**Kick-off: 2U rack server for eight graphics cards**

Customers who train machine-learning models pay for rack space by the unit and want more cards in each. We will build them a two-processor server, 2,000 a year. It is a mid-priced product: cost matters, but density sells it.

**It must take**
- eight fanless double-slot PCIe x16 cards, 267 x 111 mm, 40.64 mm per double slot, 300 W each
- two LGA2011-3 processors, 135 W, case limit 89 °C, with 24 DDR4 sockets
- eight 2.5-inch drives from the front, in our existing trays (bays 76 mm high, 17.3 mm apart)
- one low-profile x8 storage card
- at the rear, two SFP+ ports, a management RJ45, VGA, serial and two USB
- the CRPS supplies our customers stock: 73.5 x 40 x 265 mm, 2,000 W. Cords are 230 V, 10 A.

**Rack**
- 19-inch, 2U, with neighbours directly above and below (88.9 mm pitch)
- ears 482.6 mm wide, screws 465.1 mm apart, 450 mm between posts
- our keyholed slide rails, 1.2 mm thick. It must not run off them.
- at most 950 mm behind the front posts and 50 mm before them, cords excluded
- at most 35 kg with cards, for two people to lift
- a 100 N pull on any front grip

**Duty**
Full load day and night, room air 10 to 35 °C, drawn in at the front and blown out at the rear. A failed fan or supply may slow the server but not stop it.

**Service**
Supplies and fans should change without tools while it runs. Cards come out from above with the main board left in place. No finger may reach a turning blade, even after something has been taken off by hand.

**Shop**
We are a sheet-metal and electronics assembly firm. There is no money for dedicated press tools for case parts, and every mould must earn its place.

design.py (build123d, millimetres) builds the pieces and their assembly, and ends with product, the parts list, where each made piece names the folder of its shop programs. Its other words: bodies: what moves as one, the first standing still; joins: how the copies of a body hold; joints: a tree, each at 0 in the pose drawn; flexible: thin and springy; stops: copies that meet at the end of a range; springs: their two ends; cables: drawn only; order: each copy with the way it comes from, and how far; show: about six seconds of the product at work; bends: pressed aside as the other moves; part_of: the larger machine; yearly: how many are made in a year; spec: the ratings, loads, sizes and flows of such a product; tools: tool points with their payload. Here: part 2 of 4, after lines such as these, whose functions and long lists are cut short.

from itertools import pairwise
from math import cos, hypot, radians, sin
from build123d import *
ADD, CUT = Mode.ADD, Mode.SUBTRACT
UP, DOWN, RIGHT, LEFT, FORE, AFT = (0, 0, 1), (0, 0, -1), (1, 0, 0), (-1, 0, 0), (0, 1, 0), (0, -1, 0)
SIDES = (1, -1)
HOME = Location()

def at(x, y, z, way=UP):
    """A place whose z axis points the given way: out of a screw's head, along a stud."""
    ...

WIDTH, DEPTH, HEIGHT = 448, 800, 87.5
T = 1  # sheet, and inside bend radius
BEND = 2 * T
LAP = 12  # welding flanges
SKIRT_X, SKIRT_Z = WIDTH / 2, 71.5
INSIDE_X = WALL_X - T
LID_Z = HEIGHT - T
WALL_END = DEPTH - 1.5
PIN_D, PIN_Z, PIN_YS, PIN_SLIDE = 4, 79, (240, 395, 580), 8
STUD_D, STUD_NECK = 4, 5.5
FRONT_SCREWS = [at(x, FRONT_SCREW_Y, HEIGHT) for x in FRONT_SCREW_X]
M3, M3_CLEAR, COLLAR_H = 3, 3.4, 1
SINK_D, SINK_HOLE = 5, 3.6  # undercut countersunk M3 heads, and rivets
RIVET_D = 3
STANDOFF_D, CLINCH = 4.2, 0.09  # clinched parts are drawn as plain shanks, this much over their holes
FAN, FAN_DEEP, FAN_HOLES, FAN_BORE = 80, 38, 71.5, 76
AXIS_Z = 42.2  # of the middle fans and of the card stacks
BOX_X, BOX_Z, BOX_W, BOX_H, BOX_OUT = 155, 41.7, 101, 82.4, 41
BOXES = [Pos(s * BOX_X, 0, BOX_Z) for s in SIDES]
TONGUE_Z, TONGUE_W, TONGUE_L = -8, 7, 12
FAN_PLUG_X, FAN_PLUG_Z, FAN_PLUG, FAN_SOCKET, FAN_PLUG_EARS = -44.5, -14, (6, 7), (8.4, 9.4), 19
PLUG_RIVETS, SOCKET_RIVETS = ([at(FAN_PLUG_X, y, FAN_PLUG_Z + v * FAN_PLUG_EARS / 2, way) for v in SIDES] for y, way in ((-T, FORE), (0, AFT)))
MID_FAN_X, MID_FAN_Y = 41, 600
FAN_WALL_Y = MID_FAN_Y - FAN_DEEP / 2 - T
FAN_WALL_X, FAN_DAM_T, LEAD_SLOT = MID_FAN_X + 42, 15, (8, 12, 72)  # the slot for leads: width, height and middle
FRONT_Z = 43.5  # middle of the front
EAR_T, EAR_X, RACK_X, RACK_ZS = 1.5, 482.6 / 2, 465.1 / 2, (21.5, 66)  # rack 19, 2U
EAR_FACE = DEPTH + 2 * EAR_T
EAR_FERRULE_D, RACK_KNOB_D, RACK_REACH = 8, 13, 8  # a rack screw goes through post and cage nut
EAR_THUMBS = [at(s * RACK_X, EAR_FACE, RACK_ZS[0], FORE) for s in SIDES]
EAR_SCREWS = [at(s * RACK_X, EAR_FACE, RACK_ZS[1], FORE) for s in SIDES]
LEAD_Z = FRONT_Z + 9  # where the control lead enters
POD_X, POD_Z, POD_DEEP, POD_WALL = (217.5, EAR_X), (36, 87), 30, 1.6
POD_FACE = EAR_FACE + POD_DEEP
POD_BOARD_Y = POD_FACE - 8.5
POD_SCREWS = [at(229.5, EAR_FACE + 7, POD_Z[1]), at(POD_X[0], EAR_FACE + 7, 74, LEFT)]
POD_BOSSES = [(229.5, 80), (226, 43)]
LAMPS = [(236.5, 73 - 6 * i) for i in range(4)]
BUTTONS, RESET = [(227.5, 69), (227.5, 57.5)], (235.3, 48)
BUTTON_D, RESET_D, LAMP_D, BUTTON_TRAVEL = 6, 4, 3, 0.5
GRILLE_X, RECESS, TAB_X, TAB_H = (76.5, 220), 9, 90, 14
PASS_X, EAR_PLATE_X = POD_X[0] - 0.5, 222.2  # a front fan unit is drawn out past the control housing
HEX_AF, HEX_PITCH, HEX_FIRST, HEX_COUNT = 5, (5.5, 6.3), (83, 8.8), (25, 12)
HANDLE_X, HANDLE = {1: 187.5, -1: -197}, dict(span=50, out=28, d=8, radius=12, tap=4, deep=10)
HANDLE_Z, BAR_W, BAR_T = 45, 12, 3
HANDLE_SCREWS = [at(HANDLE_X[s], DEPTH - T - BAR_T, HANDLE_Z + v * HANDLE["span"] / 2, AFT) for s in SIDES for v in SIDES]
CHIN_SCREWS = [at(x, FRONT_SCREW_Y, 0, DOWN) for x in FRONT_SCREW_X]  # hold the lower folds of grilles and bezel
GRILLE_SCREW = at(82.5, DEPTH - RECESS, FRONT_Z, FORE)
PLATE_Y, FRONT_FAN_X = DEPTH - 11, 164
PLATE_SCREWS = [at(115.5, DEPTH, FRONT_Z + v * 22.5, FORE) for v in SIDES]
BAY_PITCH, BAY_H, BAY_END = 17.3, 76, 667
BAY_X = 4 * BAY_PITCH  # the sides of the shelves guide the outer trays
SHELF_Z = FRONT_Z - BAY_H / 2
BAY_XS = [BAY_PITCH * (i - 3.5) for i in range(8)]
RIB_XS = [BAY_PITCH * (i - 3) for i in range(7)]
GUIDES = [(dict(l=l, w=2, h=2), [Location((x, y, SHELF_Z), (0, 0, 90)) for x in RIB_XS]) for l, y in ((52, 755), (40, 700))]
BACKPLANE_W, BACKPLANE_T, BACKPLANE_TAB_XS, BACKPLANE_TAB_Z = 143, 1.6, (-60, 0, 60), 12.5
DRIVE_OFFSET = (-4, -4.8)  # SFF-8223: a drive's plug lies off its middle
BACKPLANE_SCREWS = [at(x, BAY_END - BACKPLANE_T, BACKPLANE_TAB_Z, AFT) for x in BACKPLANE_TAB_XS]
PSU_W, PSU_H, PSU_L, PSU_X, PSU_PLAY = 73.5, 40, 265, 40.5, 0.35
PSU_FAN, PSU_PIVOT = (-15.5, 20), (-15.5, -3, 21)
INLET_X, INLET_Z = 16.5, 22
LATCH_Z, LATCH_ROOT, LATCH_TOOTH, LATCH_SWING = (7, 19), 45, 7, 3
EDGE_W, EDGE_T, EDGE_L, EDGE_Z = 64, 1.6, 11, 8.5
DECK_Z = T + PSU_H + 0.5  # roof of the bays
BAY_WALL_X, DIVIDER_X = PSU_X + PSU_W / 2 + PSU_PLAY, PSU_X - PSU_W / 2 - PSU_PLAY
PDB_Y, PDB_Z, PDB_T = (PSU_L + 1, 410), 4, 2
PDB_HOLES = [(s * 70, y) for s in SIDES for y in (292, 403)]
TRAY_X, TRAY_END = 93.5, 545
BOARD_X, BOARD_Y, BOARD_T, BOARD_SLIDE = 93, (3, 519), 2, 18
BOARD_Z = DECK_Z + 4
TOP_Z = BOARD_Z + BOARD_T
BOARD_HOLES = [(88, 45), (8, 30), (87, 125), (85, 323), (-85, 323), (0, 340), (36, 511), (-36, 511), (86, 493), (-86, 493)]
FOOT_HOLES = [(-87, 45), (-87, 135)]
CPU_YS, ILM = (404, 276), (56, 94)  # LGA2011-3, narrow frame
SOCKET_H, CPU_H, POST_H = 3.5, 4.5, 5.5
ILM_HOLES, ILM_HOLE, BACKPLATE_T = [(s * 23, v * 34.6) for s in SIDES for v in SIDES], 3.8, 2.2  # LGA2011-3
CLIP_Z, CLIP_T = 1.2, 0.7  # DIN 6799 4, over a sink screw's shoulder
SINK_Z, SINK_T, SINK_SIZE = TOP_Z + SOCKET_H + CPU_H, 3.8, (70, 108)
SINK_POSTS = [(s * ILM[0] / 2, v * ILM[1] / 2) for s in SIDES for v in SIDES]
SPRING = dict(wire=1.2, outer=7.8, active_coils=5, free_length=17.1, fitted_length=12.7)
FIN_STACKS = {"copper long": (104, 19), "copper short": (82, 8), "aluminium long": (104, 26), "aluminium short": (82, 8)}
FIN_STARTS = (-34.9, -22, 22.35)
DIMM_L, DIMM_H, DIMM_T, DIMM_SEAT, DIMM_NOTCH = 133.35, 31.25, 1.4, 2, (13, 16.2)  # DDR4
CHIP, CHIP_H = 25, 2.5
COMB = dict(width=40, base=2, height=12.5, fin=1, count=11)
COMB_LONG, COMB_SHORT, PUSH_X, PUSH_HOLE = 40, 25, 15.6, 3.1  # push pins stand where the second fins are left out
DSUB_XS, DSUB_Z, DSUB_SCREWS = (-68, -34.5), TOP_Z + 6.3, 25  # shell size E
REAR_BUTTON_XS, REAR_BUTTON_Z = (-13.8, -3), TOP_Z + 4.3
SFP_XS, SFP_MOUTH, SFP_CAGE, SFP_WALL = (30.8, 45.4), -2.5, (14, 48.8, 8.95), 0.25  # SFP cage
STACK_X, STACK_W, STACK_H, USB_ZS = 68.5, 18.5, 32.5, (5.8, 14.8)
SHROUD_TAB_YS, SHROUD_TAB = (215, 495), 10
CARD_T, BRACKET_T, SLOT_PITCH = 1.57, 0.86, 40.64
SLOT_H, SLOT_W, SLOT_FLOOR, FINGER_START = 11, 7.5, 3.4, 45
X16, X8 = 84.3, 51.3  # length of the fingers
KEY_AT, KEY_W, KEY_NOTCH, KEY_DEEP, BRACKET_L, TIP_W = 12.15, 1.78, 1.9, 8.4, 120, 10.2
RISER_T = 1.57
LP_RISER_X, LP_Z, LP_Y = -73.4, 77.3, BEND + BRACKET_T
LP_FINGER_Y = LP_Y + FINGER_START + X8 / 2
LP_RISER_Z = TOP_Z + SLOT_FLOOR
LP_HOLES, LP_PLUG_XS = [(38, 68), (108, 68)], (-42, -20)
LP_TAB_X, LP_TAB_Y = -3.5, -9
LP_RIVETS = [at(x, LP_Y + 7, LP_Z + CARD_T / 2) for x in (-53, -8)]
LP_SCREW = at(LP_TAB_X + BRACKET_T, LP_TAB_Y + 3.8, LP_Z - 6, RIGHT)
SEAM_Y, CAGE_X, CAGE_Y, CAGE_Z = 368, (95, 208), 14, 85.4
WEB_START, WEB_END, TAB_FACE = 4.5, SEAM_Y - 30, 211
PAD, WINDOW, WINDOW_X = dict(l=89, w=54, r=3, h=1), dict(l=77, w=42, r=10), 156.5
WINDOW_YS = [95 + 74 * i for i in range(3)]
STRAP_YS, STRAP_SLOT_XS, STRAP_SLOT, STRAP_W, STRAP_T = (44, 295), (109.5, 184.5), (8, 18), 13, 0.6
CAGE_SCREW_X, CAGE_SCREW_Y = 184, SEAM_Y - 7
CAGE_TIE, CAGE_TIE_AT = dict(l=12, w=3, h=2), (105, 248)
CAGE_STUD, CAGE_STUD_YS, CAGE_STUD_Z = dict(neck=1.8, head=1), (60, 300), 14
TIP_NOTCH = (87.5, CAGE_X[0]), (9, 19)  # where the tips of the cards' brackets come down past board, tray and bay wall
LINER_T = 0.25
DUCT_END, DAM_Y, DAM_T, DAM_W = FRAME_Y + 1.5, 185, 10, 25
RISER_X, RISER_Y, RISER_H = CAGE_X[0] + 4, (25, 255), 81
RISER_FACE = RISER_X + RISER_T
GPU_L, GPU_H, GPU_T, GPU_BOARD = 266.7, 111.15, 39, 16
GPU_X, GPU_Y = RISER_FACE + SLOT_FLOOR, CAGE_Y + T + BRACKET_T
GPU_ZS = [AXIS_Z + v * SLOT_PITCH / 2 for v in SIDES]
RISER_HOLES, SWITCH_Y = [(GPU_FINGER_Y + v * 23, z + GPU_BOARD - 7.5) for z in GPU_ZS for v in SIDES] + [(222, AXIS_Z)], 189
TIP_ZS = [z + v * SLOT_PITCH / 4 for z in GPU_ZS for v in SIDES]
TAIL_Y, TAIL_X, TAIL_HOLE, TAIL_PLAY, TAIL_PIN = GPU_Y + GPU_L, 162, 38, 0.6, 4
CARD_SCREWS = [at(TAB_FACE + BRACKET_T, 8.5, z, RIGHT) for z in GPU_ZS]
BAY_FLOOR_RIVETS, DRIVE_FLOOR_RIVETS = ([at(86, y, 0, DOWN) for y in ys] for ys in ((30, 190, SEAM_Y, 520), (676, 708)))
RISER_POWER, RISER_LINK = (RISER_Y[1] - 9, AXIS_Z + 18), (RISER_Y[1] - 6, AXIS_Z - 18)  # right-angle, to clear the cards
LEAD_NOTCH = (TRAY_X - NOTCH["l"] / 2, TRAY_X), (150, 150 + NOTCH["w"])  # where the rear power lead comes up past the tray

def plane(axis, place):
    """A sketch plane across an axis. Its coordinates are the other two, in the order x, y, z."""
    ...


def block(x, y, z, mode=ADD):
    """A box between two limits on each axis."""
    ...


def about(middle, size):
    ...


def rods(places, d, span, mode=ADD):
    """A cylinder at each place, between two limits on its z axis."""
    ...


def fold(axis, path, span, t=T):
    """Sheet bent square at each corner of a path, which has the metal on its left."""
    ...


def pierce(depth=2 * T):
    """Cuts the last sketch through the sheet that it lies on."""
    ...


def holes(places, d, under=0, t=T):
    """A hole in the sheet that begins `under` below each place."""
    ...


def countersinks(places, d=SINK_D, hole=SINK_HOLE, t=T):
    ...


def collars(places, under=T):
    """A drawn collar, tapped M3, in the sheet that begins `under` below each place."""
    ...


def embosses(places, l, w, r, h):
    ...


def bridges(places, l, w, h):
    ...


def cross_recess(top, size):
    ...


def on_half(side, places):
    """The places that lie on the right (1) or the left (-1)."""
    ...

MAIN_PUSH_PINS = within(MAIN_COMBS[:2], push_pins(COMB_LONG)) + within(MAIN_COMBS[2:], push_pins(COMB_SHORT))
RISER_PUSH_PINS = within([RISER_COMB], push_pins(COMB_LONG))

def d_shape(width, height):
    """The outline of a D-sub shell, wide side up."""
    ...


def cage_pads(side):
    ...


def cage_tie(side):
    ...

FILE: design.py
def make_cage(side):
    inner, outer = CAGE_X
    with BuildPart() as cage:
        fold("y", [(outer, CAGE_Z), (inner, CAGE_Z), (inner, T)], (CAGE_Y + BEND, WEB_END))
        fold("x", [(CAGE_Y + LAP, CAGE_Z), (CAGE_Y, CAGE_Z), (CAGE_Y, T)], (inner + BEND, outer))
        fold("z", [(TAB_FACE, 3.5), (TAB_FACE, CAGE_Y + T), (outer - LAP, CAGE_Y + T)], about(AXIS_Z, 60))
        with BuildSketch(plane("z", CAGE_Z - T)):
            Polygon((108, WEB_END), (outer, WEB_END), (outer, SEAM_Y - 1), (122, SEAM_Y - 1), align=None)
        extrude(amount=T)
        block((inner, inner + T), (WEB_START, CAGE_Y + BEND), (T, CAGE_Z - 2 * BEND))
        with BuildSketch(plane("x", inner)):
            with Locations(*[(GPU_Y - BRACKET_T / 2, z) for z in TIP_ZS]):  # for the tips of the cards' brackets
                Rectangle(1.6, TIP_W + 1)
            with Locations(*[(y, T) for y in CAGE_STUD_YS]):  # funnels that find the partition's studs
                Rectangle(STUD_NECK + 0.5, CAGE_STUD_Z + 4, align=(Align.CENTER, Align.MIN))
                Trapezoid(STUD_NECK + 10.5, 5, 45, align=(Align.CENTER, Align.MIN))
        extrude(amount=T, mode=CUT)
        embosses(cage_pads(1), **PAD)
        bridges([cage_tie(1)], **CAGE_TIE)
        with BuildSketch(plane("z", CAGE_Z)):
            with Locations(*[(WINDOW_X, y) for y in WINDOW_YS]):
                RectangleRounded(*WINDOW.values())
            with Locations(*[(x, y) for x in STRAP_SLOT_XS for y in STRAP_YS]):
                RectangleRounded(*STRAP_SLOT, 1.5)
        pierce(3 * T)
        with BuildSketch(plane("y", CAGE_Y)), Locations(*[(sum(CAGE_X) / 2, z) for z in GPU_ZS]):  # air for cards and riser
            RectangleRounded(100, 32, 4)
        pierce(T)
        countersinks([at(CAGE_SCREW_X, CAGE_SCREW_Y, CAGE_Z)])
        holes([at(inner, y, AXIS_Z + side * (z - AXIS_Z), LEFT) for y, z in RISER_HOLES], STANDOFF_D)
        collars(CARD_SCREWS, BRACKET_T)
        if side < 0:
            mirror(about=Plane.YZ, mode=Mode.REPLACE)
    return cage.part

def make_tail_bracket():
    """Its rounded lips lead a card in. Shoulder screws carry the card's tail, and leave its length free."""
    x = TAIL_HOLE + 7.5
    with BuildPart() as bracket:
        fold("x", [(T, T), (T, CAGE_Z - T), (-10.5, CAGE_Z - T)], about(0, 2 * (x - 2 * BEND)))
        fold("z", [(-x, 6), (-x, 0), (x, 0), (x, 6)], (T, CAGE_Z - T - 2 * BEND))
        with BuildSketch(plane("y", 0)), Locations(*[(0, z) for z in GPU_ZS]):
            RectangleRounded(2 * TAIL_HOLE - 8, 32, 4)
        pierce(T)
        holes([at(s * TAIL_HOLE, T, z, FORE) for s in SIDES for z in GPU_ZS], TAIL_PIN + 0.4)
    return bracket.part


def make_liner():
    """Film under a cage's windows, which keeps the card off the steel."""
    with BuildPart() as liner:
        with BuildSketch():
            RectangleRounded(PAD["l"], WINDOW_YS[-1] - WINDOW_YS[0] + PAD["w"], PAD["r"])
        extrude(amount=LINER_T)
    return liner.part


# ---- Front
def make_drive_shelf():
    floor = SHELF_Z - T
    with BuildPart() as shelf:
        fold("y", [(-BAY_X, floor + LAP), (-BAY_X, floor), (BAY_X, floor), (BAY_X, floor + LAP)], (BAY_END + BEND, WALL_END))
        for x in BACKPLANE_TAB_XS:
            fold("x", [(BAY_END, BACKPLANE_TAB_Z + 5), (BAY_END, floor), (BAY_END + LAP, floor)], about(x, 13))
        for size, places in GUIDES:
            bridges(places, **size)
        with BuildSketch(plane("z", floor)), Locations(*[(x, DEPTH - 11) for x in BAY_XS]):  # seats of the trays' levers
            RectangleRounded(8, 4, 1)
        pierce()
        collars(BACKPLANE_SCREWS, BACKPLANE_T)
    return shelf.part


def make_drive_wall():
    face = DEPTH - RECESS - T
    with BuildPart() as wall:
        top = 2 * FRONT_Z - T
        fold("y", [(TRAY_X - 3, top), (BAY_X, top), (BAY_X, T), (TRAY_X - 3, T)], (BAY_END, face - 3 * BEND))
        holes(DRIVE_FLOOR_RIVETS, RIVET_D + 0.1, 0, top)
        fold("z", [(TAB_X - 1.5, face), (BAY_X, face), (BAY_X, face - LAP)], about(FRONT_Z, 78))
        collars([GRILLE_SCREW])
    return wall.part


def front_channel(x):
    fold("x", [(DEPTH - 15, T), (DEPTH, T), (DEPTH, LID_Z), (DEPTH - 15, LID_Z)], x)


def make_bezel():
    with BuildPart() as bezel:
        front_channel(about(0, 2 * (GRILLE_X[0] - 0.5)))
        with BuildSketch(plane("y", DEPTH)), Locations((0, FRONT_Z)):
            Rectangle(2 * (BAY_X - T), BAY_H)
        pierce(T)
        collars([FRONT_SCREWS[2], CHIN_SCREWS[2]])
    return bezel.part


def honeycomb(side):
    lands = [(abs(p.position.X), p.position.Z) for p in PLATE_SCREWS + on_half(side, HANDLE_SCREWS)]
    cells = [(HEX_FIRST[0] + HEX_PITCH[0] * i, HEX_FIRST[1] + HEX_PITCH[1] * (j + i % 2 / 2))
             for i in range(HEX_COUNT[0] - (side > 0)) for j in range(HEX_COUNT[1] - i % 2)]
    return [(side * x, z) for x, z in cells if all(hypot(x - u, z - v) > 7.2 for u, v in lands) and (x > TAB_X + 8 or abs(z - FRONT_Z) > TAB_H - 1)]


def make_grille(side):
    with BuildPart() as grille:
        front_channel((GRILLE_X[0], PASS_X) if side > 0 else GRILLE_X)
        block((GRILLE_X[0], TAB_X + BEND + T), (DEPTH - T, DEPTH), about(FRONT_Z, TAB_H + 3), CUT)
        fold("z", [(TAB_X + LAP / 2, DEPTH), (TAB_X, DEPTH), (TAB_X, DEPTH - RECESS), (GRILLE_X[0], DEPTH - RECESS)], about(FRONT_Z, TAB_H))
        countersinks(PLATE_SCREWS + [GRILLE_SCREW])
        if side < 0:
            mirror(about=Plane.YZ, mode=Mode.REPLACE)
        collars(on_half(side, FRONT_SCREWS + CHIN_SCREWS))
        holes(on_half(side, HANDLE_SCREWS), HANDLE["tap"] + 0.5, BAR_T)
        with BuildSketch(plane("y", DEPTH)), Locations(*honeycomb(side)):
            RegularPolygon(HEX_AF / 2, 6, major_radius=False)
        extrude(amount=T, mode=CUT)
    return grille.part


def make_handle_bar():
    """Carries a handle's pull past the honeycomb, to the grille's folds."""
    with BuildPart() as bar:
        with BuildSketch():
            RectangleRounded(BAR_W, 81, 1)
            with Locations((0, HANDLE_Z - HEIGHT / 2)), GridLocations(0, HANDLE["span"], 1, 2):
                Circle((HANDLE["tap"] + 0.5) / 2, mode=CUT)
        extrude(amount=BAR_T)
    return bar.part


def make_ear(side):
    with BuildPart() as ear:
        fold("z", [(EAR_X, DEPTH + EAR_T), (INSIDE_X - EAR_T, DEPTH + EAR_T), (INSIDE_X - EAR_T, DEPTH - 45)], (T + BEND, HEIGHT - T - BEND), EAR_T)
        block((SKIRT_X + T, EAR_X), (DEPTH, DEPTH + EAR_T), (0, HEIGHT))
        if side > 0:
            block((INSIDE_X - EAR_T, SKIRT_X + 3), (DEPTH - 6, EAR_FACE), about(LEAD_Z, 8), CUT)
        holes(EAR_THUMBS[:1], EAR_FERRULE_D, EAR_T, EAR_T)
        holes(EAR_SCREWS[:1], M3, EAR_T, EAR_T)
        if side < 0:
            mirror(about=Plane.YZ, mode=Mode.REPLACE)
    return ear.part


def make_ear_plate(side):
    """The black face of an ear. The one under the control housing has two tabs for it."""
    back = EAR_FACE - EAR_T
    top, inner = POD_Z[1] - POD_WALL - 0.1, POD_X[0] + POD_WALL + 0.1
    with BuildPart() as plate:
        with BuildSketch(plane("y", EAR_FACE)) as face:
            with Locations((side * (EAR_X + EAR_PLATE_X) / 2, 0)):
                Rectangle(EAR_X - EAR_PLATE_X, HEIGHT if side < 0 else top - 2 * EAR_T, align=(Align.CENTER, Align.MIN))
            fillet(face.vertices() if side < 0 else face.vertices().group_by(Axis.Y)[0], 2)
        extrude(amount=EAR_T)
        if side > 0:
            fold("x", [(EAR_FACE + 11, top), (back, top), (back, top - LAP)], about(POD_SCREWS[0].position.X, 10), EAR_T)
            fold("z", [(inner, EAR_FACE + 11), (inner, back), (inner + LAP, back)], about(POD_SCREWS[1].position.Z, 10), EAR_T)
            block((inner, SKIRT_X + 3), (back, EAR_FACE), about(LEAD_Z, 8), CUT)
            holes(POD_SCREWS, M3, POD_WALL + 0.1, EAR_T)
        holes([EAR_THUMBS[side < 0]], RACK_KNOB_D + 0.6, 0, EAR_T)
        holes([EAR_SCREWS[side < 0]], M3_CLEAR, 0, EAR_T)
    return plate.part


def pod_form(inset):
    with BuildPart() as form:
        with BuildSketch(plane("y", EAR_FACE)), Locations((sum(POD_X) / 2, sum(POD_Z) / 2)):
            RectangleRounded(POD_X[1] - POD_X[0] - 2 * inset, POD_Z[1] - POD_Z[0] - 2 * inset, 2.5 - inset)
        extrude(amount=inset - POD_DEEP, taper=0.6)
        fillet(form.faces().sort_by(Axis.Y)[-1].edges(), 2 - inset)
    return form.part


def pod_openings():
    return [(spot, d + 0.6) for spots, d in ((LAMPS, LAMP_D), (BUTTONS, BUTTON_D), ([RESET], RESET_D)) for spot in spots]


def make_control_housing():
    with BuildPart() as pod:
        add(pod_form(0))
        add(pod_form(POD_WALL), mode=CUT)
        bosses = [at(x, POD_BOARD_Y, z, FORE) for x, z in POD_BOSSES]
        with BuildSketch(*bosses):
            Circle(2.2)
        extrude(amount=POD_FACE - T - POD_BOARD_Y, taper=-0.6)
        with BuildSketch(*bosses):
            Circle(0.88)
        extrude(amount=POD_FACE - POD_WALL - POD_BOARD_Y, taper=0.5, mode=CUT)
        with BuildSketch(plane("y", POD_FACE)), Locations((230.5, 59.5)):
            RectangleRounded(16.6, 35, 1.5)
        pierce(0.3)
        for (x, z), d in pod_openings():
            holes([at(x, POD_FACE, z, FORE)], d, 0, POD_WALL)
        countersinks(POD_SCREWS, t=POD_WALL + 0.2)
    return pod.part


# ---- Circuit boards, bare
def make_main_board():
    with BuildPart() as board:
        with BuildSketch():
            with Locations((0, sum(BOARD_Y) / 2)):
                RectangleRounded(2 * BOARD_X, BOARD_Y[1] - BOARD_Y[0], 2)
            with Locations(*[(s * BOARD_X, y) for s in SIDES for y in SHROUD_TAB_YS]):
                RectangleRounded(5.6, SHROUD_TAB + 0.6, 0.5, mode=CUT)
            with Locations((BOARD_X, sum(LEAD_NOTCH[1]) / 2)):
                RectangleRounded(2 * (BOARD_X - LEAD_NOTCH[0][0]), LEAD_NOTCH[1][1] - LEAD_NOTCH[1][0], 2, mode=CUT)
            with Locations(*[(s * BOARD_X, sum(TIP_NOTCH[1]) / 2) for s in SIDES]):
                RectangleRounded(2 * (BOARD_X - TIP_NOTCH[0][0]), TIP_NOTCH[1][1] - TIP_NOTCH[1][0], 1, mode=CUT)
            with Locations(*BOARD_HOLES, *FOOT_HOLES):
                Circle(1.6, mode=CUT)
            with Locations(*[(x, y + cpu) for cpu in CPU_YS for x, y in ILM_HOLES]):
                Circle(ILM_HOLE / 2, mode=CUT)
            with Locations(*[tuple(p.position)[:2] for p in MAIN_PUSH_PINS]):
                Circle(PUSH_HOLE / 2, mode=CUT)
        extrude(amount=BOARD_T)
    return board.part


def make_power_board():
    with BuildPart() as board:
        with BuildSketch():
            with Locations((0, sum(PDB_Y) / 2)):
                RectangleRounded(2 * BAY_WALL_X - 1.2, PDB_Y[1] - PDB_Y[0], 2)
            with Locations(*PDB_HOLES):
                Circle(1.6, mode=CUT)
        extrude(amount=PDB_T)
    return board.part


def make_backplane():
    """Drawn about its middle. Air passes between the drive sockets."""
    with BuildPart() as board:
        with BuildSketch():
            RectangleRounded(BACKPLANE_W, BAY_H, 2)
            with Locations(*[(x + DRIVE_OFFSET[0], 0) for x in RIB_XS]):
                RectangleRounded(8.5, 42, 2, mode=CUT)
            with Locations(*[(x, v * (FRONT_Z - BACKPLANE_TAB_Z)) for x in BACKPLANE_TAB_XS for v in SIDES]):
                Circle(1.6, mode=CUT)
        extrude(amount=BACKPLANE_T)
    return board.part


def make_gpu_riser():
    with BuildPart() as board:
        with BuildSketch():
            with Locations((sum(RISER_Y) / 2, AXIS_Z)):
                RectangleRounded(RISER_Y[1] - RISER_Y[0], RISER_H, 2)
            with Locations(*RISER_HOLES):
                Circle(1.6, mode=CUT)
            with Locations(*[tuple(p.position)[:2] for p in RISER_PUSH_PINS]):
                Circle(PUSH_HOLE / 2, mode=CUT)
            with Locations((RISER_POWER[0] + 5.8, RISER_POWER[1])), GridLocations(0, 4.7, 1, 2):  # pegs of the power socket
                Circle(1.5, mode=CUT)
        extrude(amount=RISER_T)
    return board.part


def make_card_riser():
    shoulder = TOP_Z + SLOT_H + 1
    with BuildPart() as board:
        with BuildSketch() as outline:
            with Locations((LP_FINGER_Y, shoulder)):
                Rectangle(84, 83 - shoulder, align=(Align.CENTER, Align.MIN))
                Rectangle(X8, shoulder - LP_RISER_Z, align=(Align.CENTER, Align.MAX))
            fillet(outline.vertices().group_by(Axis.Y)[1].sort_by(Axis.X)[1:3], 0.8)
            with Locations((LP_FINGER_Y - X8 / 2 + KEY_AT, LP_RISER_Z)):  # PCIe key notch
                SlotOverall(2 * KEY_DEEP, KEY_NOTCH, rotation=90, mode=CUT)
            with Locations(*LP_HOLES):
                Circle(1.6, mode=CUT)
        extrude(amount=RISER_T)
    return board.part


def make_control_board():
    """Drawn as seen from the front: its x is the server's -x."""
    with BuildPart() as board:
        with BuildSketch():
            with Locations((-sum(POD_X) / 2, sum(POD_Z) / 2)):
                RectangleRounded(19.6, 46, 1.5)
            with Locations(*[(-x, z) for x, z in POD_BOSSES]):
                Circle(1.25, mode=CUT)
        extrude(amount=BACKPLANE_T)
    return board.part


# ---- Bought: fans and supplies
def make_fan_frame():
    """The outlet lies on z = 0; air moves toward -z."""
    corners = GridLocations(FAN_HOLES, FAN_HOLES, 2, 2).local_locations
    with BuildPart() as frame:
        with BuildSketch(Plane.XY, Plane.XY.offset(FAN_DEEP - 5)):
            RectangleRounded(FAN, FAN, 4)
        extrude(amount=5)
        chamfer(frame.faces().sort_by(Axis.Z)[0].edges(), 0.8)
        rods([HOME], FAN - 1, (1, FAN_DEEP - 1))
        with Locations((0, 0, FAN_DEEP / 2)), PolarLocations(0, 2, angular_range=180):
            Box(FAN, FAN / 2, FAN_DEEP - 2)
        rods([HOME], FAN_BORE, (0, FAN_DEEP), CUT)
        rods(corners, 8, (1, FAN_DEEP - 1))
        rods(corners, 4.3, (0, FAN_DEEP), CUT)
        rods([HOME], 38, (1, 6))
        with Locations((0, 0, 3.5)), PolarLocations(28, 4, start_angle=45):
            Box(21, 2.5, 5)
        rods([HOME], 8, (6, 30))
    return frame.part


def blades(count, hub, tip, z, chord):
    for place in PolarLocations(0, count).local_locations:
        with BuildSketch(Plane(place * plane("x", hub / 2 - 4).location)) as blade, Locations((0, z)):
            Rectangle(chord, 1.2, rotation=55)
        extrude(blade.sketch, (tip - hub) / 2 + 4)


def make_fan_rotor():
    with BuildPart() as rotor:
        rods([HOME], 36, (6.1, 36))
        fillet(rotor.edges().sort_by(Axis.Z)[-1], 4)
        blades(7, 36, FAN_BORE, 20, 28)
        rods([HOME], FAN_BORE - 2, (0, FAN_DEEP), Mode.INTERSECT)
        rods([HOME], 8.1, (6, 30.1), CUT)
    return rotor.part


def make_fan_plug():
    """Its ears lie behind the fan guard, and its nose passes the rear panel."""
    with BuildPart() as plug:
        block(about(FAN_PLUG_X, FAN_PLUG[0]), (-LAP, TONGUE_L / 2), about(FAN_PLUG_Z, FAN_PLUG[1]))
        chamfer(plug.faces().sort_by(Axis.Y)[-1].edges(), 0.8)
        block(about(FAN_PLUG_X, 7), (-3 * T, -2 * T), about(FAN_PLUG_Z, FAN_PLUG_EARS + 9))
        holes(PLUG_RIVETS, RIVET_D + 0.1, T)
    return plug.part


def make_fan_socket():
    with BuildPart() as socket:
        block(about(FAN_PLUG_X, FAN_SOCKET[0]), (T, LAP), about(FAN_PLUG_Z, FAN_SOCKET[1]))
        block(about(FAN_PLUG_X, FAN_SOCKET[0]), (T, 2 * T), about(FAN_PLUG_Z, FAN_PLUG_EARS + 9))
        block(about(FAN_PLUG_X, FAN_PLUG[0] + 0.3), (T, TONGUE_L / 2 + 0.5), about(FAN_PLUG_Z, FAN_PLUG[1] + 0.3), CUT)
        with BuildSketch(plane("y", T)), Locations((FAN_PLUG_X, FAN_PLUG_Z)):
            Rectangle(FAN_PLUG[0] + 1.9, FAN_PLUG[1] + 1.9)
        extrude(amount=-0.8, taper=45, mode=CUT)
        holes(SOCKET_RIVETS, RIVET_D + 0.1, T)
    return socket.part


def make_supply():
    x, y, z = PSU_PIVOT
    with BuildPart() as case:
        block(about(0, PSU_W), (0, PSU_L), (0, PSU_H))
        holes([at(PSU_FAN[0], 0, PSU_FAN[1], AFT)], 37, 0, 12)
        block(about(INLET_X, 22), (0, 20), about(INLET_Z, 30), CUT)
        block((PSU_W / 2 - 3.5, PSU_W / 2), (0, LATCH_ROOT), (LATCH_Z[0] - 0.5, LATCH_Z[1] + 0.5), CUT)
        for s in SIDES:
            block((x + s * 19.1, x + s * 20.6), (y - 2.5, 0), about(z, 5))
        rods([at(*PSU_PIVOT, RIGHT)], 2.1, (-20.6, 20.6), CUT)
        holes([at(u, 0, 3.7, AFT) for u in (9.5, 16.5)], 3.5, 0, 2)
    return case.part


def make_supply_fan():
    with BuildPart() as fan:
        rods([HOME], 18, (-11, -1))
        blades(7, 18, 38, -6, 9)
        rods([HOME], 37, (-12, -11))
        rods([HOME], 37, (-12, 0), Mode.INTERSECT)
    return fan.part


def make_supply_guard():
    with BuildPart() as guard:
        with Locations((0, 0, 0.85)):
            Torus(14.5, 0.55)
            Torus(9, 0.55)
        for v in SIDES:
            rods([Plane((0, v * 2.5, 0.6), z_dir=(s * 16, v * 13.5, 0)).location for s in SIDES], 1.2, (0.5, 20))
            rods([Pos(0, v * 2.5)], 2, (0.1, 1.3))
        rods(GridLocations(32, 32, 2, 2).local_locations, 5.5, (0, 1.5))
    return guard.part


def make_supply_inlet():
    """IEC 60320 C14, upright."""
    with BuildPart() as inlet:
        block(about(0, 22), (-1, 20), about(0, 30))
        with BuildSketch(Plane.XZ.offset(1)) as recess:
            Rectangle(16.3, 24.25)
            chamfer(recess.vertices().group_by(Axis.X)[0], 4.5)
        extrude(amount=-18.5, mode=CUT)
        for x, z, tip in ((2, 7, 5.5), (2, -7, 5.5), (-2, 0, 2.5)):
            block(about(x, 4), (tip, 18), about(z, 2))
    return inlet.part


def make_supply_handle():
    """Its pivot is the x axis."""
    with BuildPart() as handle:
        with BuildLine():
            FilletPolyline((-17.5, 1), (-17.5, -20), (17.5, -20), (17.5, 1), radius=5)
        with BuildSketch(plane("y", 1)), Locations((-17.5, 0)):
            Circle(1.5)
        sweep()
        rods([at(0, 0, 0, RIGHT), at(0, 0, 0, LEFT)], 1.9, (17.5, 20.5))
    return handle.part


def make_supply_latch():
    """A leaf along the supply's side, with a ramped tooth."""
    x = PSU_W / 2
    with BuildPart() as latch:
        with BuildSketch(plane("z", LATCH_Z[0])):
            Polygon((x - 0.8, LATCH_ROOT), (x - 0.8, -1.3), (29, -1.3), (29, -2.1), (x, -2.1), (x, LATCH_TOOTH),
                    (x + 1.5, LATCH_TOOTH), (x + 1.5, LATCH_TOOTH + 0.8), (x, LATCH_TOOTH + 7), (x, LATCH_ROOT), align=None)
        extrude(amount=LATCH_Z[1] - LATCH_Z[0], dir=UP)
    return latch.part


def make_latch_lever():
    with BuildPart() as lever:
        block((26.5, 30), (-22, -2.1), about(sum(LATCH_Z) / 2, 14))
        fillet(lever.edges().filter_by(Axis.X).group_by(Axis.Y)[0], 3)
        with Locations((30, -15, sum(LATCH_Z) / 2)), GridLocations(0, 3, 1, 3):
            Box(0.8, 1, 15, mode=CUT)
    return lever.part

def make_supply_socket():
    """The card-edge socket of a CRPS bay, in the supply's coordinates."""
    with BuildPart() as socket:
        block(about(0, EDGE_W + 7), (PSU_L + 2, PSU_L + 17), (PDB_Z + PDB_T - T, EDGE_Z + 4.5))
        block(about(0, EDGE_W + 0.6), (PSU_L, PSU_L + EDGE_L + 0.5), about(EDGE_Z, EDGE_T + 0.6), CUT)
        with BuildSketch(plane("y", PSU_L + 2)), Locations((0, EDGE_Z)):
            Rectangle(EDGE_W + 3.6, EDGE_T + 3.6)
        extrude(amount=-1.5, taper=45, mode=CUT)
    return socket.part


# ---- Bought: chips, sockets and cards
def make_slab(x, y, z):
    with BuildPart() as slab:
        block(about(0, x), about(0, y), (0, z))
    return slab.part


def make_cpu_socket():
    posts = [Pos(p) for p in SINK_POSTS]
    with BuildPart() as socket:
        with BuildSketch():
            RectangleRounded(ILM[0] + 10, ILM[1] + 10, 5)
        extrude(amount=SOCKET_H)
        block(about(0, 56), about(0, 62), (0, SOCKET_H + 2))
        block(about(0, 45.2), about(0, 52.7), (SOCKET_H, POST_H), CUT)
        rods(posts, 8, (0, POST_H))
        rods(posts, 4, (0.3, POST_H), CUT)
        rods([Pos(p) for p in ILM_HOLES], M3_CLEAR, (0, SOCKET_H), CUT)
    return socket.part


def make_backplate():
    """Lies under the main board, below z = 0. The socket's frame is screwed to its four bosses."""
    with BuildPart() as plate:
        with BuildSketch():
            RectangleRounded(ILM[0] + 10, ILM[1] - 10, 5)
            RectangleRounded(24, 24, 3, mode=CUT)
        extrude(amount=-BACKPLATE_T)
        rods([Pos(p) for p in ILM_HOLES], ILM_HOLE - 0.1, (0, BOARD_T - 0.2))
        rods([Pos(p) for p in ILM_HOLES], M3, (-BACKPLATE_T, BOARD_T), CUT)
    return plate.part


def make_dimm_socket():
    with BuildPart() as socket:
        block(about(0, 6.3), about(0, DIMM_L + 6), (0, 6))
        block(about(0, DIMM_T + 0.1), about(0, DIMM_L + 0.2), (DIMM_SEAT, 6), CUT)
    return socket.part


def make_dimm_latches():
    with BuildPart() as latches:
        for s in SIDES:
            block(about(0, 4), (s * (DIMM_L / 2 + 3), s * (DIMM_L / 2 + 7)), (0, 13))
            block(about(0, 6), (s * (DIMM_L / 2 + 0.1), s * (DIMM_L / 2 + 9)), (12, DIMM_SEAT + DIMM_NOTCH[1]))
            block(about(0, 3), (s * (DIMM_L / 2 - 0.8), s * (DIMM_L / 2 + 1)), [DIMM_SEAT + z for z in DIMM_NOTCH])
    return latches.part


def make_dimm():
    with BuildPart() as dimm:
        block(about(0, DIMM_T), about(0, DIMM_L), (0, DIMM_H))
        with Locations((0, 0, 18)), GridLocations(0, 63, 1, 2):
            Box(3.6, 56, 22)
        for s in SIDES:
            block(about(0, DIMM_T), about(s * DIMM_L / 2, 4.2), DIMM_NOTCH, CUT)
    return dimm.part


def make_pcie_socket(fingers):
    """Its slot runs along x."""
    with BuildPart() as socket:
        block(about(0, fingers + 4.7), about(0, SLOT_W), (0, SLOT_H))
        block(about(0, fingers + 0.2), about(0, CARD_T + 0.1), (SLOT_FLOOR, SLOT_H), CUT)
        block(about(KEY_AT - fingers / 2, KEY_W), about(0, SLOT_W), (0, SLOT_H))
    return socket.part


def make_gpu():
    """A fanless double-slot card. Its fingers' edge lies on x = 0, its bracket behind y = 0."""
    tab = TAB_FACE - GPU_X
    with BuildPart() as card:
        block((12.7, GPU_H), (0, GPU_L), about(0, GPU_T))
        block((0, 13), (FINGER_START, FINGER_START + X16), about(GPU_BOARD, CARD_T))
        block((4, tab + BRACKET_T), (-BRACKET_T, 0), about(0, GPU_T))
        block((0, KEY_DEEP), about(FINGER_START + KEY_AT, KEY_NOTCH), about(GPU_BOARD, CARD_T), CUT)
        for v in SIDES:  # the bracket's two tips
            block((tab + BRACKET_T - BRACKET_L, 4), (-BRACKET_T, 0), about(v * SLOT_PITCH / 4, TIP_W))
        block((tab, tab + BRACKET_T), (-11, 0), about(0, GPU_T))
        with Locations((TAIL_X - GPU_X, GPU_L / 2, -2)), GridLocations(6, 0, 12, 1):
            Box(5.4, GPU_L + 4, 31, mode=CUT)
        holes([at(tab, CARD_SCREWS[0].position.Y - GPU_Y, 0, LEFT)], M3_CLEAR)
        holes([at(TAIL_X - GPU_X + s * TAIL_HOLE, GPU_L, 0, FORE) for s in SIDES], M3, 0, 7)
    return card.part


def make_storage_card():
    """A low-profile PCIe x8 card, parts downward."""
    edge = LP_RISER_X + SLOT_FLOOR
    with BuildPart() as card:
        block((edge + 12.7, edge + 68.9), (LP_Y, LP_Y + 154), about(LP_Z, CARD_T))
        block((edge, edge + 13), about(LP_FINGER_Y, X8), about(LP_Z, CARD_T))
        block((edge, edge + KEY_DEEP), about(LP_FINGER_Y - X8 / 2 + KEY_AT, KEY_NOTCH), about(LP_Z, CARD_T), CUT)
        block((-48, -12), (55, 95), (LP_Z - 11, LP_Z))
        for x in LP_PLUG_XS:
            block(about(x, 17), (LP_Y + 138, LP_Y + 160), (LP_Z - 9, LP_Z - CARD_T / 2))
        holes(LP_RIVETS, RIVET_D, 0, CARD_T)
    return card.part


def make_card_bracket():
    """PCIe low-profile bracket, 79.2 x 18.42."""
    z = LP_Z - 16.9, LP_Z + 1.52
    with BuildPart() as bracket:
        block((LP_TAB_X - 79.2, LP_TAB_X), (BEND, LP_Y), z)
        block((LP_TAB_X, LP_TAB_X + BRACKET_T), (LP_TAB_Y, LP_Y), z)
        with BuildSketch(plane("y", BEND)):
            for row in range(4):
                with Locations((-39 + row % 2 * 1.5, 67.5 + 2.6 * row)), GridLocations(3, 0, 20, 1):
                    RegularPolygon(1.1, 6, rotation=30)
        extrude(amount=-BRACKET_T, mode=CUT)
        holes([LP_SCREW], M3_CLEAR)
        for rivet in LP_RIVETS:
            block(about(rivet.position.X, 8), (LP_Y, LP_Y + 11), (LP_Z - CARD_T / 2 - BRACKET_T, LP_Z - CARD_T / 2))
        rods(LP_RIVETS, RIVET_D, (-CARD_T, 0))
        rods(LP_RIVETS, 5.5, (0, 1))
    return bracket.part


def make_dsub(rows, pitch, female):
    """A right-angle D-sub of shell size E; y = 0 is the back of the panel."""
    with BuildPart() as dsub:
        block(about(0, 30.8), (0, 12), (TOP_Z - DSUB_Z, 6.2))
        with BuildSketch(Plane.XZ):
            add(d_shape(16.33, 7.9) if female else d_shape(17.7, 9.1))
        extrude(amount=6)
        if not female:
            with BuildSketch(Plane.XZ.offset(0.5)):
                add(d_shape(16.92, 8.36))
            extrude(amount=6, mode=CUT)
        with BuildSketch(Plane.XZ):
            for count, x, z in rows:
                with Locations((x, z)), GridLocations(pitch, 0, count, 1):
                    Circle(0.55)
        extrude(amount=6, mode=CUT if female else ADD)
        holes([at(s * DSUB_SCREWS / 2, 0, 0, AFT) for s in SIDES], M3, 0, 6)
    return dsub.part


def rj45(y, z):
    """An RJ45 jack that opens toward -y, latch upward; z is the middle of the plug's body."""
    block(about(0, 11.9), (y, y + 11.4), about(z, 6.8), CUT)
    block(about(0, 4.06), (y, y + 11.4), (z, z + 6.4), CUT)
    block(about(0, 6.3), (y, y + 11.4), (z, z + 4.9), CUT)
    block(about(0, 6.3), (y + 2.4, y + 11.4), (z, z + 6.4), CUT)


def make_port_stack():
    """An RJ45 jack over two USB type A sockets."""
    with BuildPart() as stack:
        block(about(0, STACK_W), (0, 28), (0, STACK_H))
        rj45(0, 24.6)
        for z in USB_ZS:
            block(about(0, 12.5), (0, 10), about(z, 5.1), CUT)
    return stack.part


def make_sfp_cage():
    w, l, h = SFP_CAGE
    with BuildPart() as cage:
        block(about(0, w + 2 * SFP_WALL), (0, l + SFP_WALL), (0, h + 2 * SFP_WALL))
        block(about(0, w), (0, l), (SFP_WALL, h + SFP_WALL), CUT)
        block(about(0, 3), (0, 5.4), (0, SFP_WALL), CUT)
        block(about(0, 11.2), (38.4, 47.6), (0, 5.4))
        block(about(0, 9.4), (38.4, 44.4), about(2.75, 1.3), CUT)
        rods([Pos(x, y) for x in (-3, 3) for y in range(10, 42, 7)], 2, (h, h + T), CUT)
    return cage.part


def make_sfp_module():
    """A copper SFP module; its nose stops at y = 0."""
    low = SFP_WALL + 0.2
    with BuildPart() as module:
        block(about(0, 13.55), (0, 47.5), (low, low + 8.55))
        block(about(0, 11.9), (47.5 - 10.4, 47.5), (low, 6), CUT)
        block(about(0, 9.2), (36, 47.5 - 3.2), about(low + 2.25, 1))
        block(about(0, 2.6), (2.5, 5.15), (low - 0.65, low))  # latch post
        block(about(0, 13.9), (-19.5, 0), (low - 1.4, low + 12))
        rj45(-19.5, low + 4)
    return module.part


def make_rear_button():
    with BuildPart() as button:
        block(about(0, 7), (T, 8), (TOP_Z - REAR_BUTTON_Z, 3.5))
        rods([at(0, 0, 0, AFT)], 4.2, (-T, 2))
    return button.part


def make_button(d):
    with BuildPart() as button:
        rods([HOME], 3, (2, 6))
        rods([HOME], d, (5.5, POD_FACE - POD_BOARD_Y + (0.7 if d == BUTTON_D else -0.3)))
        chamfer(button.edges().sort_by(Axis.Z)[-1], 0.4)
    return button.part


def make_switch():
    with BuildPart() as switch:
        block(about(0, 6), about(0, 6), (0, 4.5))
        rods([HOME], 3.1, (2 - BUTTON_TRAVEL, 4.5), CUT)
    return switch.part


def make_lamp():
    with BuildPart() as lamp:
        rods([HOME], LAMP_D, (0, POD_FACE - POD_BOARD_Y))
        fillet(lamp.edges().sort_by(Axis.Z)[-1], 1.2)
    return lamp.part


# ---- Bought: hardware
def make_strap():
    """A hook-and-loop strap, looped through two slots of a cage; z = 0 is the cage's top."""
    reach = STRAP_SLOT_XS[1] - STRAP_SLOT_XS[0] - STRAP_SLOT[0]
    with BuildPart() as strap:
        block(about(0, reach + 2 * STRAP_T), about(0, STRAP_W), (-T - STRAP_T, STRAP_T))
        block(about(0, reach), about(0, STRAP_W), (-T, 0), CUT)
        block((-reach / 2 - 17, 0), about(0, STRAP_W), (0, STRAP_T))
    return strap.part


def make_finger():
    """A spring leaf that stands 0.4 higher than the gap it closes. Drawn solid"""
    with BuildPart() as finger:
        with BuildSketch(Plane.YZ):
            Trapezoid(8, LID_Z - CAGE_Z + 0.4, 25, align=(Align.CENTER, Align.MIN))
        extrude(amount=2.5, both=True)
    return finger.part


def make_bay_finger():
    """A leaf under a bay's roof, with its foot toward the mouth. The supply lifts it by 0.2."""
    path = [(0, 0), (4, 0), (12, T + PSU_H - DECK_Z - 0.1), (14, -0.35)]
    with BuildPart() as finger:
        with BuildSketch(Plane.YZ):
            Polygon(*path, *[(y, z - 0.1) for y, z in path[::-1]], align=None)
        extrude(amount=2.5, both=True)
    return finger.part


def make_air_dam():
    """Foam on a side wall, which the cards squeeze by 31%. Its top is cut on a slant to let them past."""
    with BuildPart() as dam:
        with BuildSketch(Plane.XZ):
            Polygon((0, BEND), (0, CAGE_Z), (-DAM_T / 2, CAGE_Z), (-DAM_T, CAGE_Z - DAM_T), (-DAM_T, BEND), align=None)
        extrude(amount=DAM_W / 2, both=True)
    return dam.part


def make_fan_dam():
    """Foam on a partition, which the middle fans squeeze. The leads lie in its slot."""
    w, h, z = LEAD_SLOT
    top = CAGE_Z - 2 * T - 1
    with BuildPart() as dam:
        with BuildSketch(Plane.XZ):
            Polygon((0, 4), (0, top), (5 - FAN_DAM_T, top), (-FAN_DAM_T, top - 5), (-FAN_DAM_T, 4), align=None)
            with Locations((-w / 2, z)):
                Rectangle(w, h, mode=CUT)
        extrude(amount=FAN_DEEP / 2 - 0.5, both=True)
    return dam.part


def make_board_pad():
    with BuildPart() as pad:
        Cone(4.2, 5, BOARD_Z - DECK_Z - T, align=(Align.CENTER, Align.CENTER, Align.MAX))
    return pad.part


def make_push_pin(board):
    """A pin with a split barb; z = 0 is the top of a heat sink's base. Its spring is drawn as a sleeve"""
    under = COMB["base"] + CHIP_H + board
    with BuildPart() as pin:
        rods([HOME], 5.5, (7, 8))
        rods([HOME], 5, (0, 7))
        rods([HOME], 4.2, (0, 7), CUT)
        rods([HOME], PUSH_HOLE - 0.2, (-under, 7))
        with Locations((0, 0, -under)):
            Cone(1, PUSH_HOLE / 2 + 0.4, 2, align=(Align.CENTER, Align.CENTER, Align.MAX))
        block(about(0, 1), about(0, 5), (-under - 2, -1), CUT)
    return pin.part


def make_grommet(l, w, r, whole=True):
    """Rubber edging for an opening in the sheet under z = 0. A notch takes half of one."""
    with BuildPart() as grommet:
        for z, lip in ((0, 1.5), (-T, 0), (-2 * T, 1.5)):
            with BuildSketch(plane("z", z)):
                RectangleRounded(l + 2 * lip, w + 2 * lip, r + lip)
                RectangleRounded(l - 2 * T, w - 2 * T, r - T, mode=CUT)
            extrude(amount=T)
        if not whole:
            split(bisect_by=Plane.YZ, keep=Keep.BOTTOM)
    return grommet.part


def flat_head(d, head, hole, length):
    with Locations((0, 0, (hole - head) / 4)):
        Cone(hole / 2, head / 2, (head - hole) / 2)
    rods([HOME], d, (-length, -0.1))


def make_flat_screw(length, d=M3, head=SINK_D, hole=SINK_HOLE):
    with BuildPart() as screw:
        flat_head(d, head, hole, length)
        cross_recess(0, 0.6 * head)
    return screw.part


def make_rivet(sheets):
    """A countersunk blind rivet, as set."""
    with BuildPart() as rivet:
        flat_head(RIVET_D, SINK_D, SINK_HOLE, sheets * T + 1.6)
        rods([HOME], 4.2, (-sheets * T - 1.4, -sheets * T))
        rods([HOME], 1.6, (-1.2, 0), CUT)
    return rivet.part


def make_pan_screw(d, length):
    head, high = {2.2: (4, 1.6), 3: (5.6, 2.4), 4: (8, 3.1)}[d]
    with BuildPart() as screw:
        rods([HOME], head, (0, high))
        fillet(screw.edges().sort_by(Axis.Z)[-1], high / 2)
        rods([HOME], d, (-length, 0))
        cross_recess(high, d)
    return screw.part


def make_standoff(length):
    with BuildPart() as standoff:
        rods([HOME], STANDOFF_D, (0, length))
        rods([HOME], M3, (0, length), CUT)
    return standoff.part


def make_flush_pin():
    with BuildPart() as pin:
        rods([HOME], PIN_D + CLINCH, (-3.5, 0))
    return pin.part


def make_stud(neck, head):
    """A shoulder rivet, as set."""
    with BuildPart() as stud:
        rods([HOME], 5.6, (-T - 0.8, -T))
        rods([HOME], STUD_D, (-T, 0))
        rods([HOME], STUD_NECK, (0, neck))
        rods([HOME], 8, (neck, neck + head))
    return stud.part


def make_rings(bore, *steps):
    """A washer or a round nut. Each step is a diameter and its limits."""
    with BuildPart() as rings:
        for d, span in steps:
            rods([HOME], d, span)
        rods([HOME], bore, (-50, 50), CUT)
    return rings.part


def make_clip():
    """DIN 6799 4, open toward +x."""
    with BuildPart() as clip:
        add(make_rings(4, (9, (0, CLIP_T))))
        block((0, 5), about(0, 3.34), (0, CLIP_T), CUT)
    return clip.part


def make_tail_screw():
    """z = 0 is its shoulder, on the card's tail."""
    neck = T + 2 * TAIL_PLAY
    with BuildPart() as screw:
        rods([HOME], M3, (-5, 0))
        rods([HOME], TAIL_PIN, (0, neck))
        rods([HOME], 6, (neck, neck + 2))
        cross_recess(neck + 2, M3)
    return screw.part


def make_thumbscrew(thread, reach, ferrule, seat, d, span):
    """A captive screw whose fluted knob slides over its ferrule."""
    with BuildPart() as screw:
        with BuildSketch(plane("z", span[0])):
            Circle(d / 2)
            with PolarLocations(d / 2, 16):
                Rectangle(0.5, 0.5, rotation=45, mode=CUT)
        extrude(amount=span[1] - span[0])
        rods([HOME], ferrule + 0.2, (span[0], seat), CUT)
        rods([HOME], thread, (-reach, seat))
        rods([HOME], 0.62 * d, (span[1] - 0.4, span[1]), CUT)
        cross_recess(span[1] - 0.4, 0.42 * d)
    return screw.part


def make_jack_screw():
    with BuildPart() as screw:
        with BuildSketch():
            RegularPolygon(2.4, 6, major_radius=False)
        extrude(amount=5)
        rods([HOME], M3, (-5, 0))
        rods([HOME], 2.4, (1, 5), CUT)
    return screw.part


def make_sink_screw():
    """A shoulder screw, grooved for the clip that keeps it in the sink; z = 0 is its shoulder, on the socket's post."""
    neck = SINK_Z + SINK_T + SPRING["fitted_length"] - TOP_Z - POST_H
    with BuildPart() as screw:
        rods([HOME], 4, (-4.5, 0))
        rods([HOME], 4, (0, neck))
        rods([HOME], 5, (0, CLIP_Z))
        rods([HOME], 5, (CLIP_Z + CLIP_T + 0.05, neck))
        rods([HOME], 8, (neck, neck + 2.5))
        cross_recess(neck + 2.5, 4)
    return screw.part


# ---- Places of the copies
FANS = ([box * at(0, T - BOX_OUT, 0, FORE) for box in BOXES] + [at(s * MID_FAN_X, FAN_WALL_Y + T, AXIS_Z, FORE) for s in SIDES]
        + [at(s * FRONT_FAN_X, PLATE_Y - FAN_DEEP, FRONT_Z, FORE) for s in SIDES])
CPUS = [Pos(0, y, 0) for y in CPU_YS]
FINS = {name: [Pos(FIN_STARTS[k], CPU_YS[cpu], SINK_Z + SINK_T) * Plane.YZ.location for k in starts]
        for name, cpu, starts in zip(FIN_STACKS, (0, 0, 1, 1), ([1], [0], [1], [0, 2]))}
ON_RISER = plane("x", RISER_FACE).location
ON_POD = Plane((0, POD_BOARD_Y, 0), x_dir=LEFT, z_dir=FORE).location
